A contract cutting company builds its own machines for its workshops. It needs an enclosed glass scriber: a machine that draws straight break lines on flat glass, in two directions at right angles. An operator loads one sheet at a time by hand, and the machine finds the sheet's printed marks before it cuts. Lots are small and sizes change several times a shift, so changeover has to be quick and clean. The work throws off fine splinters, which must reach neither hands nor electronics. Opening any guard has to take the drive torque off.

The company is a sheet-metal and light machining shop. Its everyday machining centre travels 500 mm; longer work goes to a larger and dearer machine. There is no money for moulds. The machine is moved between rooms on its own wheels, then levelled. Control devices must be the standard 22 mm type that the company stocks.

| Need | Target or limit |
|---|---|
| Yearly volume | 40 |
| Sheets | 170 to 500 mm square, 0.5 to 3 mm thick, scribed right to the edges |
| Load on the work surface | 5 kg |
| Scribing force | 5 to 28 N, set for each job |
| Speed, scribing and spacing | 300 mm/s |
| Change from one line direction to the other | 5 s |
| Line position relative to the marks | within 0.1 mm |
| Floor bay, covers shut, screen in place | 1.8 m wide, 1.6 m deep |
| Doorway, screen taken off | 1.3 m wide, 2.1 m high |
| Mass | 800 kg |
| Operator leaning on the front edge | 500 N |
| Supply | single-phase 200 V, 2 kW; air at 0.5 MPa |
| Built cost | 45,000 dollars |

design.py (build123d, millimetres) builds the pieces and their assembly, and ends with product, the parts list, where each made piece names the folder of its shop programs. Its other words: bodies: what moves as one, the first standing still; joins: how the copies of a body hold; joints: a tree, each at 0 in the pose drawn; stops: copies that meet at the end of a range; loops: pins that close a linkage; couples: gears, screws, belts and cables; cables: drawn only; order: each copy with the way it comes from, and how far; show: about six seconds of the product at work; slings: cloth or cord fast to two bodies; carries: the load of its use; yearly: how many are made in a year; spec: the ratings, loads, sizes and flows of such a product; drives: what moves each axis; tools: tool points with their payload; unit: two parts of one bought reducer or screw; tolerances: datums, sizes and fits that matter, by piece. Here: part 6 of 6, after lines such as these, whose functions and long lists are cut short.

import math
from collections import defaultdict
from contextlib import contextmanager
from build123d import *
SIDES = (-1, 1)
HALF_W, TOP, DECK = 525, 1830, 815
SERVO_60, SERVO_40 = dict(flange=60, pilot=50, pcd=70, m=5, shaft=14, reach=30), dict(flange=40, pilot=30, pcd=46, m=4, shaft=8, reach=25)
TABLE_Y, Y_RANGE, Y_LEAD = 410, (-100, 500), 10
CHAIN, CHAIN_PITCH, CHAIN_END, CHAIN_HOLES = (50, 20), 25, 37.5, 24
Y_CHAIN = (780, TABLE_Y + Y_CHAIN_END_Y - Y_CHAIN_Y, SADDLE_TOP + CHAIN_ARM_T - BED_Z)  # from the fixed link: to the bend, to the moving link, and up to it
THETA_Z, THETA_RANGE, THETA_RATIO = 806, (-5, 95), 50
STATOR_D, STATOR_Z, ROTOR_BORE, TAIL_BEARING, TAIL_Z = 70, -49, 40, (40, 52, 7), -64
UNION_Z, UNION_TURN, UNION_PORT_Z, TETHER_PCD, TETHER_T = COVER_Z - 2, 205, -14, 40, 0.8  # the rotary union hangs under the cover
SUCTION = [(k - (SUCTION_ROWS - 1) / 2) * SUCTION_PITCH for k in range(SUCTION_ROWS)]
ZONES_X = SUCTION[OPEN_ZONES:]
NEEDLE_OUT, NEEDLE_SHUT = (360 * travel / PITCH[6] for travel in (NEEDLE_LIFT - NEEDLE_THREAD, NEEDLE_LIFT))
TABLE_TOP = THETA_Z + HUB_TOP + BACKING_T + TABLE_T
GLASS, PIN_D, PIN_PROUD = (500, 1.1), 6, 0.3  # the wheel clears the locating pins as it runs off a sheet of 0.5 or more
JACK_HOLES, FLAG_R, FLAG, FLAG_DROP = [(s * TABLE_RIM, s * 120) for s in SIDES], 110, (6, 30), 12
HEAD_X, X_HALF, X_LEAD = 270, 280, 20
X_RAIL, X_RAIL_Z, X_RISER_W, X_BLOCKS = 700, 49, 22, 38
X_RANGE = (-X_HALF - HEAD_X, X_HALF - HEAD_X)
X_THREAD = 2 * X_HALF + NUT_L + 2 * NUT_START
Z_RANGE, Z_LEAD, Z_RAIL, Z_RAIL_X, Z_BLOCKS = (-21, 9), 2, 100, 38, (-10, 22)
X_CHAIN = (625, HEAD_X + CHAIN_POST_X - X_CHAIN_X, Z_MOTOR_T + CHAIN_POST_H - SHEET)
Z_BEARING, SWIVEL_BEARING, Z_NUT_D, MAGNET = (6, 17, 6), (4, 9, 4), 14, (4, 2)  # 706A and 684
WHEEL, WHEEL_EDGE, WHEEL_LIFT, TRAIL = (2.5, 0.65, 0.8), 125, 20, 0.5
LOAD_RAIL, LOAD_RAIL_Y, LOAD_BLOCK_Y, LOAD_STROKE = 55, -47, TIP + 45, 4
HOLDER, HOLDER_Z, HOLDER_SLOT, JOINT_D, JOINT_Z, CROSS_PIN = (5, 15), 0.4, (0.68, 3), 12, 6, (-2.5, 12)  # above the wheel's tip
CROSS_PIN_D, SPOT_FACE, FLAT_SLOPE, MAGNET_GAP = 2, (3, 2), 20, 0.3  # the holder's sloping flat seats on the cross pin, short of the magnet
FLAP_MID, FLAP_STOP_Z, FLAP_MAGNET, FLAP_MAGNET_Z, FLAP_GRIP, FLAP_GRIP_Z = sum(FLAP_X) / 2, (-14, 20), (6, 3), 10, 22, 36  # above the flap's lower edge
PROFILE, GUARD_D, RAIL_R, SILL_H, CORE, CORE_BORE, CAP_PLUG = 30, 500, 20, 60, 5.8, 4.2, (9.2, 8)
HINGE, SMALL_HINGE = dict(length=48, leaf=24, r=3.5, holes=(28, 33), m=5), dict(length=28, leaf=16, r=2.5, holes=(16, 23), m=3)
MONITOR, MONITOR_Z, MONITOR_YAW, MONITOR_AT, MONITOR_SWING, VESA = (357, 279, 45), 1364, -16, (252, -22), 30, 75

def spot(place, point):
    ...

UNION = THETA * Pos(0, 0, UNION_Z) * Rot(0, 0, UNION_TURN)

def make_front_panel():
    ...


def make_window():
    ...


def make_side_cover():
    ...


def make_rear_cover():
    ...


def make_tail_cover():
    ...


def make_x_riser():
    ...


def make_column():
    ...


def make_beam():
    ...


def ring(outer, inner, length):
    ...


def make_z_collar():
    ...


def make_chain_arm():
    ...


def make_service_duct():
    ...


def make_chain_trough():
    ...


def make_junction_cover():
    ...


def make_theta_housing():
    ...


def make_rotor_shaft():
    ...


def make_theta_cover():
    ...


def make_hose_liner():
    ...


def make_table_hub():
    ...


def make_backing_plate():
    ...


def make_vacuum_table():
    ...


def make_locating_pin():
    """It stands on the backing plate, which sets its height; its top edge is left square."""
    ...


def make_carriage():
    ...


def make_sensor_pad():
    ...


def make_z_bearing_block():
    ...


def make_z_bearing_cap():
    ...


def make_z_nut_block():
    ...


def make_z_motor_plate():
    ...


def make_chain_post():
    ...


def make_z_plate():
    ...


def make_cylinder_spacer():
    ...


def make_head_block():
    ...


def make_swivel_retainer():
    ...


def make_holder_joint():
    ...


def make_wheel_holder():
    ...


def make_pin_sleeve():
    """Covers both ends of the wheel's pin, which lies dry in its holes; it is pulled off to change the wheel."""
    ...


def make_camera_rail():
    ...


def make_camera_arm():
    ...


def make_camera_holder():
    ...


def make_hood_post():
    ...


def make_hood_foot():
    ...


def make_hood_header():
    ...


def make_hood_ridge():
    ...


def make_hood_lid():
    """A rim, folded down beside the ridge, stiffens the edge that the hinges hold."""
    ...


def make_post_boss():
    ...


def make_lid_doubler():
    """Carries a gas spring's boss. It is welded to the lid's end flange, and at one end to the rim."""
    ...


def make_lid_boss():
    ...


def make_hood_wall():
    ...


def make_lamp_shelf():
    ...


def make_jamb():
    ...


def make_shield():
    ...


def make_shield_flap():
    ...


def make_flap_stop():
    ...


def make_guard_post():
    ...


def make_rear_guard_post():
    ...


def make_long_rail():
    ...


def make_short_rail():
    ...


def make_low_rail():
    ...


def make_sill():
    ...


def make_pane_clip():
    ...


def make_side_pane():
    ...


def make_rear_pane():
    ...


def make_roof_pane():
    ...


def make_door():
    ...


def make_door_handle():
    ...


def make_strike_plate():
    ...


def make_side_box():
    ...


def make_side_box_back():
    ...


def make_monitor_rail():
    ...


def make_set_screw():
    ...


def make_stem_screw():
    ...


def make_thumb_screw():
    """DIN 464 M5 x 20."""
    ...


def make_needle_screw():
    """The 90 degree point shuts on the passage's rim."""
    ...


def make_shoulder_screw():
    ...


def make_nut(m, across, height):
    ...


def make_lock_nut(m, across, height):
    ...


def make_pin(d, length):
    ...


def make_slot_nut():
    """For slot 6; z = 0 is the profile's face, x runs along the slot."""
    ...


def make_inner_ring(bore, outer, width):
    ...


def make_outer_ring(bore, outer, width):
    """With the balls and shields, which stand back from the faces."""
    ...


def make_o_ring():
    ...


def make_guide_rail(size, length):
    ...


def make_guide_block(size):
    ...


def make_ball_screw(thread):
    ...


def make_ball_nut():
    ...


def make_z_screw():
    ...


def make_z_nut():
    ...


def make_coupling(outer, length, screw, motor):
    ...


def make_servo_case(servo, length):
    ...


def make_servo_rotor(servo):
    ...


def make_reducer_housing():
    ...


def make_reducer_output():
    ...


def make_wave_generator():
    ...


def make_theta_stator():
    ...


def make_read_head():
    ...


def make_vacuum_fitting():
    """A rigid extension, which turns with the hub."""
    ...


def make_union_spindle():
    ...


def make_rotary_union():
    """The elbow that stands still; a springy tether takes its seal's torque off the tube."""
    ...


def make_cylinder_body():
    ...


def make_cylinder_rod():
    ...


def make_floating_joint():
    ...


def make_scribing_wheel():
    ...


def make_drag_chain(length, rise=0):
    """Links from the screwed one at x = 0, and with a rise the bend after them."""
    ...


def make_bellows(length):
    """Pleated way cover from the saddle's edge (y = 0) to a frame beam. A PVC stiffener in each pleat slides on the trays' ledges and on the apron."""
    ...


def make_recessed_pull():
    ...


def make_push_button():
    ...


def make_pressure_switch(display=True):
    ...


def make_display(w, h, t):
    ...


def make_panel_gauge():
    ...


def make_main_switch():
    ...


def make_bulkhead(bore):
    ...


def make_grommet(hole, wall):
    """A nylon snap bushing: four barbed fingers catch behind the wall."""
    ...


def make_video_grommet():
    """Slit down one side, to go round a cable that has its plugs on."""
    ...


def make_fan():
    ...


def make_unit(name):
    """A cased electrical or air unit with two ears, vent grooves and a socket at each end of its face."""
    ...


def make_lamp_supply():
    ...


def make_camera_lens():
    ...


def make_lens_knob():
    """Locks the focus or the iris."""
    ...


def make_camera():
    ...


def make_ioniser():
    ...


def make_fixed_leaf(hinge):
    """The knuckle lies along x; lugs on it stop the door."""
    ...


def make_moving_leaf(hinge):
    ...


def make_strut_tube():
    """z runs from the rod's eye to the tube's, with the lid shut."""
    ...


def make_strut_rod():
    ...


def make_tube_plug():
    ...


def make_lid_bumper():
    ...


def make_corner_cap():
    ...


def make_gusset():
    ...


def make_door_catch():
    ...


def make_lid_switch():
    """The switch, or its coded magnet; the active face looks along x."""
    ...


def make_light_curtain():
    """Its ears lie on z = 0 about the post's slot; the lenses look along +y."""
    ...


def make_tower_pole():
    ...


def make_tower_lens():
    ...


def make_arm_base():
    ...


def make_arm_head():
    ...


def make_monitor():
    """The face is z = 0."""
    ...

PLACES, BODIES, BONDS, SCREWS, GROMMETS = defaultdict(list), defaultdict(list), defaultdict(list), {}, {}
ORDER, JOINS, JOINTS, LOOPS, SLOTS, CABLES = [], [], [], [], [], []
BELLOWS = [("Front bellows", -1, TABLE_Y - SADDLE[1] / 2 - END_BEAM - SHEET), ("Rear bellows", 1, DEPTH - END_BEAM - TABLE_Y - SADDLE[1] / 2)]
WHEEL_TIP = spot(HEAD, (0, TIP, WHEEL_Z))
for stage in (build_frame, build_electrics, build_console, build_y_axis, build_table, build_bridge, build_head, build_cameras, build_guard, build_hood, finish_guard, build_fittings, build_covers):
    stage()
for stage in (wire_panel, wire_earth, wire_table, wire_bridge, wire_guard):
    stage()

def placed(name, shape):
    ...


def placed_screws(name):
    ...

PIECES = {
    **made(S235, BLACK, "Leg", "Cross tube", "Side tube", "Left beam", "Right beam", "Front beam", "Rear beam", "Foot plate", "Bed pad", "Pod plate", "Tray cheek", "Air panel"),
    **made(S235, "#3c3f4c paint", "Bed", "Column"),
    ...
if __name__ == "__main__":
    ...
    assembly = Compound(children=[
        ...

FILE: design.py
        *placed("Y drag chain", make_drag_chain(Y_CHAIN[0], Y_CHAIN[2])),  # Y drag chain
        *placed("Chain arm", make_chain_arm()),  # Chain arm
        *placed("Drag chain end", make_drag_chain(CHAIN_END)),  # Drag chain end
        *placed("Front bellows", make_bellows(BELLOWS[0][2])),  # Front bellows
        *placed("Rear bellows", make_bellows(BELLOWS[1][2])),  # Rear bellows
        *placed("Service duct", make_service_duct()),  # Service duct
        *placed("Grommet 20x2", make_grommet(20, 2)),  # Grommet 20x2
        *placed("Vacuum filter", make_unit("Vacuum filter")),  # Vacuum filter
        *placed("Theta housing", make_theta_housing()),  # Theta housing
        *placed("Tail bearing outer ring", make_outer_ring(*TAIL_BEARING)),  # Tail bearing outer ring
        *placed("Tail bearing inner ring", make_inner_ring(*TAIL_BEARING)),  # Tail bearing inner ring
        *placed("Theta stator", make_theta_stator()),  # Theta stator
        *placed("Reducer housing", make_reducer_housing()),  # Reducer housing
        *placed("Reducer output", make_reducer_output()),  # Reducer output
        *placed("Wave generator", make_wave_generator()),  # Wave generator
        *placed("Rotor shaft", make_rotor_shaft()),  # Rotor shaft
        *placed("Theta rotor", ring(49.8, ROTOR_BORE + 0.05, 12)),  # Theta rotor
        *placed("Encoder ring", ring(48, ROTOR_BORE + 0.05, 5)),  # Encoder ring
        *placed("Theta cover", make_theta_cover()),  # Theta cover
        *placed("Hose liner", make_hose_liner()),  # Hose liner
        *placed("Grommet 8x4", make_grommet(8, 4)),  # Grommet 8x4
        *placed("Encoder head", make_read_head()),  # Encoder head
        *placed("Table hub", make_table_hub()),  # Table hub
        *placed("Vacuum fitting", make_vacuum_fitting()),  # Vacuum fitting
        *placed("Rotary union", make_rotary_union()),  # Rotary union
        *placed("Rotary union spindle", make_union_spindle()),  # Rotary union spindle
        *placed("Dowel 4x16", make_pin(4, 16)),  # Dowel 4x16
        *placed("O ring", make_o_ring()),  # O ring
        *placed("Backing plate", make_backing_plate()),  # Backing plate
        *placed("Dowel 6x30", make_pin(*FLAG)),  # Dowel 6x30
        *placed("Vacuum table", make_vacuum_table()),  # Vacuum table
        *placed("Locating pin", make_locating_pin()),  # Locating pin
        *placed("Needle screw", make_needle_screw()),  # Needle screw
        *placed("Dowel 8x24", make_pin(8, 24)),  # Dowel 8x24
        *placed("Column", make_column()),  # Column
        *placed("Beam", make_beam()),  # Beam
        *placed("X riser", make_x_riser()),  # X riser
        *placed("X rail", make_guide_rail(15, X_RAIL)),  # X rail
        *placed("X guide block", make_guide_block(15)),  # X guide block
        *placed("X ball screw", make_ball_screw(X_THREAD)),  # X ball screw
        *placed("X ball nut", make_ball_nut()),  # X ball nut
        *placed("X motor", make_servo_case(SERVO_60, 80)),  # X motor
        *placed("X motor rotor", make_servo_rotor(SERVO_60)),  # X motor rotor
        *placed("Chain trough", make_chain_trough()),  # Chain trough
        *placed("Junction cover", make_junction_cover()),  # Junction cover
        *placed("Carriage", make_carriage()),  # Carriage
        *placed("Z rail", make_guide_rail(9, Z_RAIL)),  # Z rail
        *placed("Z guide block", make_guide_block(9)),  # Z guide block
        *placed("Dowel 6x16", make_pin(6, 16)),  # Dowel 6x16
        *placed("Sensor pad", make_sensor_pad()),  # Sensor pad
        *placed("Z ball screw", make_z_screw()),  # Z ball screw
        *placed("Z ball nut", make_z_nut()),  # Z ball nut
        *placed("Z nut block", make_z_nut_block()),  # Z nut block
        *placed("Z bearing block", make_z_bearing_block()),  # Z bearing block
        *placed("Bearing 706 outer ring", make_outer_ring(*Z_BEARING)),  # Bearing 706 outer ring
        *placed("Bearing 706 inner ring", make_inner_ring(*Z_BEARING)),  # Bearing 706 inner ring
        *placed("Z collar", make_z_collar()),  # Z collar
        *placed("Z bearing cap", make_z_bearing_cap()),  # Z bearing cap
        *placed("Lock nut M6", make_lock_nut(6, 12, 5)),  # Lock nut M6
        *placed("Z coupling", make_coupling(19, 24, 4, 8)),  # Z coupling
        *placed("Z motor plate", make_z_motor_plate()),  # Z motor plate
        *placed("Z motor", make_servo_case(SERVO_40, 95)),  # Z motor
        *placed("Z motor rotor", make_servo_rotor(SERVO_40)),  # Z motor rotor
        *placed("X drag chain", make_drag_chain(X_CHAIN[0], X_CHAIN[2])),  # X drag chain
        *placed("Chain post", make_chain_post()),  # Chain post
        *placed("Z plate", make_z_plate()),  # Z plate
        *placed("Load rail", make_guide_rail(9, LOAD_RAIL)),  # Load rail
        *placed("Load guide block", make_guide_block(9)),  # Load guide block
        *placed("Head block", make_head_block()),  # Head block
        *placed("Bearing 684 outer ring", make_outer_ring(*SWIVEL_BEARING)),  # Bearing 684 outer ring
        *placed("Bearing 684 inner ring", make_inner_ring(*SWIVEL_BEARING)),  # Bearing 684 inner ring
        *placed("Holder joint", make_holder_joint()),  # Holder joint
        *placed("Swivel retainer", make_swivel_retainer()),  # Swivel retainer
        *placed("Stem screw", make_stem_screw()),  # Stem screw
        *placed("Magnet", make_pin(*MAGNET)),  # Magnet
        *placed("Dowel 2x10", make_pin(CROSS_PIN_D, 10)),  # Dowel 2x10
        *placed("Wheel holder", make_wheel_holder()),  # Wheel holder
        *placed("Scribing wheel", make_scribing_wheel()),  # Scribing wheel
        *placed("Wheel pin", make_pin(WHEEL[2] - 0.03, 4.6)),  # Wheel pin
        *placed("Pin sleeve", make_pin_sleeve()),  # Pin sleeve
        *placed("Floating joint", make_floating_joint()),  # Floating joint
        *placed("Cylinder spacer", make_cylinder_spacer()),  # Cylinder spacer
        *placed("Load cylinder", make_cylinder_body()),  # Load cylinder
        *placed("Load cylinder rod", make_cylinder_rod()),  # Load cylinder rod
        *placed("Rod nut", make_nut(4, 7, 2)),  # Rod nut
        *placed("Camera arm", make_camera_arm()),  # Camera arm
        *placed("Camera rail", make_camera_rail()),  # Camera rail
        *placed("Slot nut", make_slot_nut()),  # Slot nut
        *placed("Camera holder", make_camera_holder()),  # Camera holder
        *placed("Camera lens", make_camera_lens()),  # Camera lens
        *placed("Camera", make_camera()),  # Camera
        *placed("Lens knob", make_lens_knob()),  # Lens knob
        *placed("Thumb screw", make_thumb_screw()),  # Thumb screw
        *placed("Set screw", make_set_screw()),  # Set screw
        *placed("Ioniser", make_ioniser()),  # Ioniser
        *placed("Sill", make_sill()),  # Sill
        *placed("Low rail", make_low_rail()),  # Low rail
        *placed("Guard post", make_guard_post()),  # Guard post
        *placed("Rear guard post", make_rear_guard_post()),  # Rear guard post
        *placed("Hood header", make_hood_header()),  # Hood header
        *placed("Hood ridge", make_hood_ridge()),  # Hood ridge
        *placed("Hood post", make_hood_post()),  # Hood post
        *placed("Hood foot", make_hood_foot()),  # Hood foot
        *placed("Post boss", make_post_boss()),  # Post boss
        *placed("Video grommet", make_video_grommet()),  # Video grommet
        *placed("Tube plug", make_tube_plug()),  # Tube plug
        *placed("Lid switch", make_lid_switch()),  # Lid switch
        *placed("Hood lid", make_hood_lid()),  # Hood lid
        *placed("Lid doubler", make_lid_doubler()),  # Lid doubler
        *placed("Lid boss", make_lid_boss()),  # Lid boss
        *placed("Lid magnet", make_lid_switch()),  # Lid magnet

        *placed("Lid bumper", make_lid_bumper()),  # Lid bumper
        *placed("Hinge fixed leaf", make_fixed_leaf(HINGE)),  # Hinge fixed leaf
        *placed("Hinge moving leaf", make_moving_leaf(HINGE)),  # Hinge moving leaf
        *placed("Gas spring rod", make_strut_rod()),  # Gas spring rod
        *placed("Gas spring tube", make_strut_tube()),  # Gas spring tube
        *placed("Shoulder screw", make_shoulder_screw()),  # Shoulder screw
        *placed("Hood wall", make_hood_wall()),  # Hood wall
        *placed("Lamp shelf", make_lamp_shelf()),  # Lamp shelf
        *placed("Lamp supply", make_lamp_supply()),  # Lamp supply
        *placed("Shield", make_shield()),  # Shield
        *placed("Flap hinge fixed leaf", make_fixed_leaf(SMALL_HINGE)),  # Flap hinge fixed leaf
        *placed("Flap hinge moving leaf", make_moving_leaf(SMALL_HINGE)),  # Flap hinge moving leaf
        *placed("Shield flap", make_shield_flap()),  # Shield flap
        *placed("Flap stop", make_flap_stop()),  # Flap stop
        *placed("Flap magnet", make_pin(*FLAP_MAGNET)),  # Flap magnet
        *placed("Nut M3", make_nut(3, 5.5, 2.4)),  # Nut M3
        *placed("Jamb", make_jamb()),  # Jamb
        *placed("Corner cap", make_corner_cap()),  # Corner cap
        *placed("Cap plug", make_pin(*CAP_PLUG)),  # Cap plug
        *placed("Long rail", make_long_rail()),  # Long rail
        *placed("Short rail", make_short_rail()),  # Short rail
        *placed("Gusset", make_gusset()),  # Gusset
        *placed("Light curtain", make_light_curtain()),  # Light curtain
        *placed("Door switch", make_door_catch()),  # Door switch
        *placed("Door catch", make_door_catch()),  # Door catch
        *placed("Pane clip", make_pane_clip()),  # Pane clip
        *placed("Side pane", make_side_pane()),  # Side pane
        *placed("Rear pane", make_rear_pane()),  # Rear pane
        *placed("Roof pane", make_roof_pane()),  # Roof pane
        *placed("Glass sheet", make_display(GLASS[0], *GLASS)),  # Glass sheet
        *placed("Door", make_door()),  # Door
        *placed("Door handle", make_door_handle()),  # Door handle
        *placed("Strike plate", make_strike_plate()),  # Strike plate
        *placed("Side box back", make_side_box_back()),  # Side box back
        *placed("Side box", make_side_box()),  # Side box
        *placed("Pressure display", make_display(24, 16, 1)),  # Pressure display
        *placed("Pressure switch", make_pressure_switch()),  # Pressure switch
        *placed("Blanking plug", make_pressure_switch(False)),  # Blanking plug
        *placed("Panel gauge", make_panel_gauge()),  # Panel gauge
        *placed("Red button", make_push_button()),  # Red button
        *placed("Grommet 30x1.5", make_grommet(30, 1.5)),  # Grommet 30x1.5
        *placed("Tower pole", make_tower_pole()),  # Tower pole
        *placed("Tower blue lens", make_tower_lens()),  # Tower blue lens
        *placed("Tower amber lens", make_tower_lens()),  # Tower amber lens
        *placed("Monitor rail", make_monitor_rail()),  # Monitor rail
        *placed("Arm base", make_arm_base()),  # Arm base
        *placed("Arm head", make_arm_head()),  # Arm head
        *placed("Monitor", make_monitor()),  # Monitor
        *placed("Monitor screen", make_display(MONITOR[0] - 42, MONITOR[1] - 40, 1.5)),  # Monitor screen
        *placed("Front panel", make_front_panel()),  # Front panel
        *placed("Window", make_window()),  # Window
        *placed("Recessed pull", make_recessed_pull()),  # Recessed pull
        *placed("Side cover", make_side_cover()),  # Side cover
        *placed("Rear cover", make_rear_cover()),  # Rear cover
        *placed("Air inlet", make_bulkhead(6)),  # Air inlet
        *placed("Cable gland", make_bulkhead(10)),  # Cable gland
        *placed("Main switch", make_main_switch()),  # Main switch
        *placed("Fan", make_fan()),  # Fan
        *placed("Tail cover", make_tail_cover()),  # Tail cover
        *placed_screws("Button screw M3x6"),  # Button screw M3x6
        *placed_screws("Button screw M3x10"),  # Button screw M3x10
        *placed_screws("Button screw M4x6"),  # Button screw M4x6
        *placed_screws("Button screw M4x8"),  # Button screw M4x8
        *placed_screws("Button screw M4x10"),  # Button screw M4x10
        *placed_screws("Button screw M5x8"),  # Button screw M5x8
        *placed_screws("Button screw M5x10"),  # Button screw M5x10
        *placed_screws("Button screw M5x12"),  # Button screw M5x12
        *placed_screws("Button screw M5x16"),  # Button screw M5x16
        *placed_screws("Button screw M5x20"),  # Button screw M5x20
        *placed_screws("Screw M2x6"),  # Screw M2x6
        *placed_screws("Screw M2x10"),  # Screw M2x10
        *placed_screws("Screw M3x8"),  # Screw M3x8
        *placed_screws("Screw M3x10"),  # Screw M3x10
        *placed_screws("Screw M3x12"),  # Screw M3x12
        *placed_screws("Screw M3x16"),  # Screw M3x16
        *placed_screws("Screw M3x35"),  # Screw M3x35
        *placed_screws("Screw M4x8"),  # Screw M4x8
        *placed_screws("Screw M4x10"),  # Screw M4x10
        *placed_screws("Screw M4x12"),  # Screw M4x12
        *placed_screws("Screw M4x16"),  # Screw M4x16
        *placed_screws("Screw M4x45"),  # Screw M4x45
        *placed_screws("Screw M5x16"),  # Screw M5x16
        *placed_screws("Screw M5x20"),  # Screw M5x20
        *placed_screws("Screw M5x30"),  # Screw M5x30
        *placed_screws("Screw M5x45"),  # Screw M5x45
        *placed_screws("Screw M5x60"),  # Screw M5x60
        *placed_screws("Screw M6x16"),  # Screw M6x16
        *placed_screws("Screw M6x20"),  # Screw M6x20
        *placed_screws("Screw M6x45"),  # Screw M6x45
        *placed_screws("Screw M8x16"),  # Screw M8x16
        *placed_screws("Screw M10x25"),  # Screw M10x25
        *placed_screws("Screw M10x40"),  # Screw M10x40
        *placed_screws("Screw M12x40"),  # Screw M12x40
    ])

SCRIBE = {"Z": -WHEEL_LIFT - 0.15, "load": 0.15}  # the wheel is set 0.15 under the surface, and the load slide gives way
CUT = (-25, -515)
ROLL = 360 * (CUT[0] - CUT[1]) / (math.pi * WHEEL[0])

product = {
    "name": "Enclosed glass scriber",
    "yearly": 40,
    "pieces": PIECES,
    "bodies": dict(BODIES),
    "joins": JOINS,
    "joints": JOINTS,
    "loops": LOOPS,
    "stops": [{"joint": name, "at": end, "between": pair} for name, span, pairs in (
        ("Y", Y_RANGE, [["Y ball nut-1", "Buffer-2"], ["Y ball nut-1", "Buffer-1"]]),
        ("X", X_RANGE, [["X ball nut-1", "Buffer-3"], ["X ball nut-1", "Buffer-4"]]),
        ("Z", Z_RANGE, [["Z nut block-1", "Dowel 6x16-1"], ["Z plate-1", "Dowel 8x24-7"]])) for end, pair in zip(span, pairs)]
    + [{"joint": f"zone {k}", "at": NEEDLE_SHUT, "between": [f"Needle screw-{k}", "Vacuum table-1"]} for k in range(1, len(ZONES_X) + 1)],
    "couples": [
        {"follows": "Y screw", "drive": "Y", "ratio": 360 / Y_LEAD, "between": ["Y ball screw-1", "Y ball nut-1"], "unit": True},
        {"follows": "X screw", "drive": "X", "ratio": -360 / X_LEAD, "between": ["X ball screw-1", "X ball nut-1"], "unit": True},
        {"follows": "Z screw", "drive": "Z", "ratio": -360 / Z_LEAD, "between": ["Z ball screw-1", "Z ball nut-1"], "unit": True},
        {"follows": "theta rotor", "drive": "theta", "ratio": -THETA_RATIO, "between": ["Wave generator-1", "Reducer output-1"], "unit": True},
    ],
    # Screws: force = torque x 2 pi x 0.9 / lead. Theta is held to the reducer's rating; the cylinder and its slide's weight give 28 N at 0.35 MPa.
    # The Z amplifier is set to 200 N, to spare the head if the load slide runs out of stroke. The cylinder only pushes; the sheet pushes it back.
    "drives": [
        {"joint": "Y", "by": ["Y motor-1", "Y motor rotor-1"], "rated": 715, "peak": 2100, "speed": 300},
        {"joint": "theta", "by": ["Theta stator-1", "Theta rotor-1"], "rated": 25, "peak": 56, "speed": 90},
        {"joint": "X", "by": ["X motor-1", "X motor rotor-1"], "rated": 180, "peak": 540, "speed": 300},
        {"joint": "Z", "by": ["Z motor-1", "Z motor rotor-1"], "rated": 450, "peak": 1300, "speed": 50, "brake": True},
        {"joint": "load", "by": ["Load cylinder-1", "Load cylinder rod-1"], "rated": 28, "peak": 31, "speed": 50},
    ],
    "tools": [{"on": "Vacuum table-1", "at": [0, TABLE_Y, TABLE_TOP], "payload_kg": 5}, {"on": "Wheel holder-1", "at": WHEEL_TIP, "payload_kg": 0}],
    "tolerances": {"Wheel holder": {"features": [{"at": [-TRAIL, s * HOLDER_SLOT[0] / 2, HOLDER_Z + HOLDER_SLOT[1] / 2], "place": 0.01} for s in SIDES]}},
    "slings": [[f"{name}-1", "frame", "saddle"] for name, _, _ in BELLOWS],
    # Rails
    #   200 V AC, 10 A: cord, gland, inlet terminals, main switch, breaker 15 A, noise filter; on to the terminal row (computer, pump, 24 V supply)
    #     and, through the contactor, to the power stages of the three servo amplifiers and to the 48 V supply. 9 mm cords, 3 x 2 mm2, 17 A.
    #   Earth: the cord's earth core ends on the inlet's earth terminal, which is wired, unswitched, to the electrical panel's stud and to the terminal row.
    #     From there a wire each to the frame, bed, front panel, side covers, rear cover, hood frame, hood wall, tail cover and strap socket; from the hood frame to each lid; motors by their cables.
    #   48 V DC, 10 A (20 A peak): 48 V supply to the theta amplifier.
    #   24 V DC, 10 A: 24 V supply to the safety relay, to the control input of all four amplifiers (0.5 A each; Servo amplifier-2 also feeds the Z brake),
    #     and to the interface board (fused 2 A, 0.9 A drawn). It lies before the contactor, so encoders and sensors stay alive at every stop.
    #   12 V DC, 2.1 A: computer to the monitor, with the video cable in one 12 mm sleeve.
    #   5 V DC, 0.2 A each: from each amplifier to its encoder.
    # Drives; each amplifier has a 5 mm command cable to the computer
    #   Y motor (2.8 A, 8.5 A peak), encoder, three sensors: Servo amplifier-3; 7, 6 and 2.5 mm cables through the bed's rear opening.
    #   X motor (1.6 A, 4.9 A peak), encoder, three sensors: Servo amplifier-1; 7, 6 and 2.5 mm cables through the bed's left opening.
    #   Z motor (0.6 A, 1.9 A peak) with its 24 V brake, encoder, sensor: Servo amplifier-2 and its brake output; 5, 5 and 2.5 mm cables in the X chain.
    #   Theta motor (7 A, 20 A peak), Hall sensors, ring encoder: theta amplifier; 5 and 4 mm cables in the Y chain.
    #   Load cylinder: shut-off valve outside the rear cover, filter regulator, precision regulator (set once to 0.45 MPa), load regulator, Solenoid valve-1; 4 mm tube in the X chain.
    #     The computer sets the load regulator for each cut: 0.05 to 0.35 MPa give 5 to 28 N at the wheel; 24 V and 0 to 10 V in a 4 mm cable.
    #   Table: pump, Solenoid valve-2, filter, 8 mm tube in the Y chain, rotary union, needle screws.
    #   4 mm tubes: to the ioniser, to the side box's gauge, and to its three pressure switches (supply, scribing load, vacuum).
    # Safety relay: stop button, each door switch, each lid switch and the light curtain have a two-channel input of their own; its status cable tells the computer which is open.
    #   Doors, lids and curtain only take the torque off the four amplifiers, and the Z brake closes. The stop button also drops the contactor, whose feedback contact is watched.
    #   Nothing comes on again until the green button beside the stop button is pressed and let go (monitored reset).
    #   Turn interlock: two zone sensors see the saddle leave TURN_ZONE, and the square sensor sees a table dowel within 2 degrees of 0 or 90, which also homes theta; 2.5 mm cables.
    #     While a zone sensor is on and the square sensor off, the relay quick-stops Y and theta, and lets them only creep back.
    # Interface board: both valves, tower, ioniser, lamp supplies and fan. Computer: cameras, joysticks, the other buttons, pressure switches, load regulator, monitor, keyboard and mouse.
    "cables": CABLES,
    "order": ORDER,
    "show": [
        {"move": {"Y": 130, "X": CUT[0]}, "seconds": 0.7},
        {"move": SCRIBE, "seconds": 0.4},
        {"move": {"X": CUT[1], "wheel": -ROLL}, "seconds": 1.7, "steady": True},
        {"move": {"Z": 0, "load": 0}, "seconds": 0.4},
        {"move": {"X": CUT[0], "Y": 330, "theta": 90}, "seconds": 1.7},
        {"move": SCRIBE, "seconds": 0.4},
        {"move": {"X": CUT[1], "wheel": -2 * ROLL}, "seconds": 1.7, "steady": True},
        {"move": {"Z": 0, "load": 0}, "seconds": 0.4},
        {"move": {"X": 0, "Y": 0, "theta": 0}, "seconds": 1.8},
        {"move": {"left door": 80, "right door": 80}, "seconds": 0.8},
    ],
    "carries": [{"on": ["Vacuum table-1"], "newtons": 80}],
    "spec": {"size": [None, None, TOP], "grams": 620000,
             "volts": 200, "watts": 2000,
             # From the farthest suction hole, past its needle screw, to the rotary union's port
             "flows": [{"of": "air", "bar": 0.6, "in": [SUCTION[-1], TABLE_Y + SUCTION[-1], TABLE_TOP - 2], "out": spot(UNION, (22, 0, UNION_PORT_Z)), "bore": 1.5,
                        "open": {f"zone {len(ZONES_X)}": 0}, "shut": {f"zone {len(ZONES_X)}": NEEDLE_SHUT}}]},
}
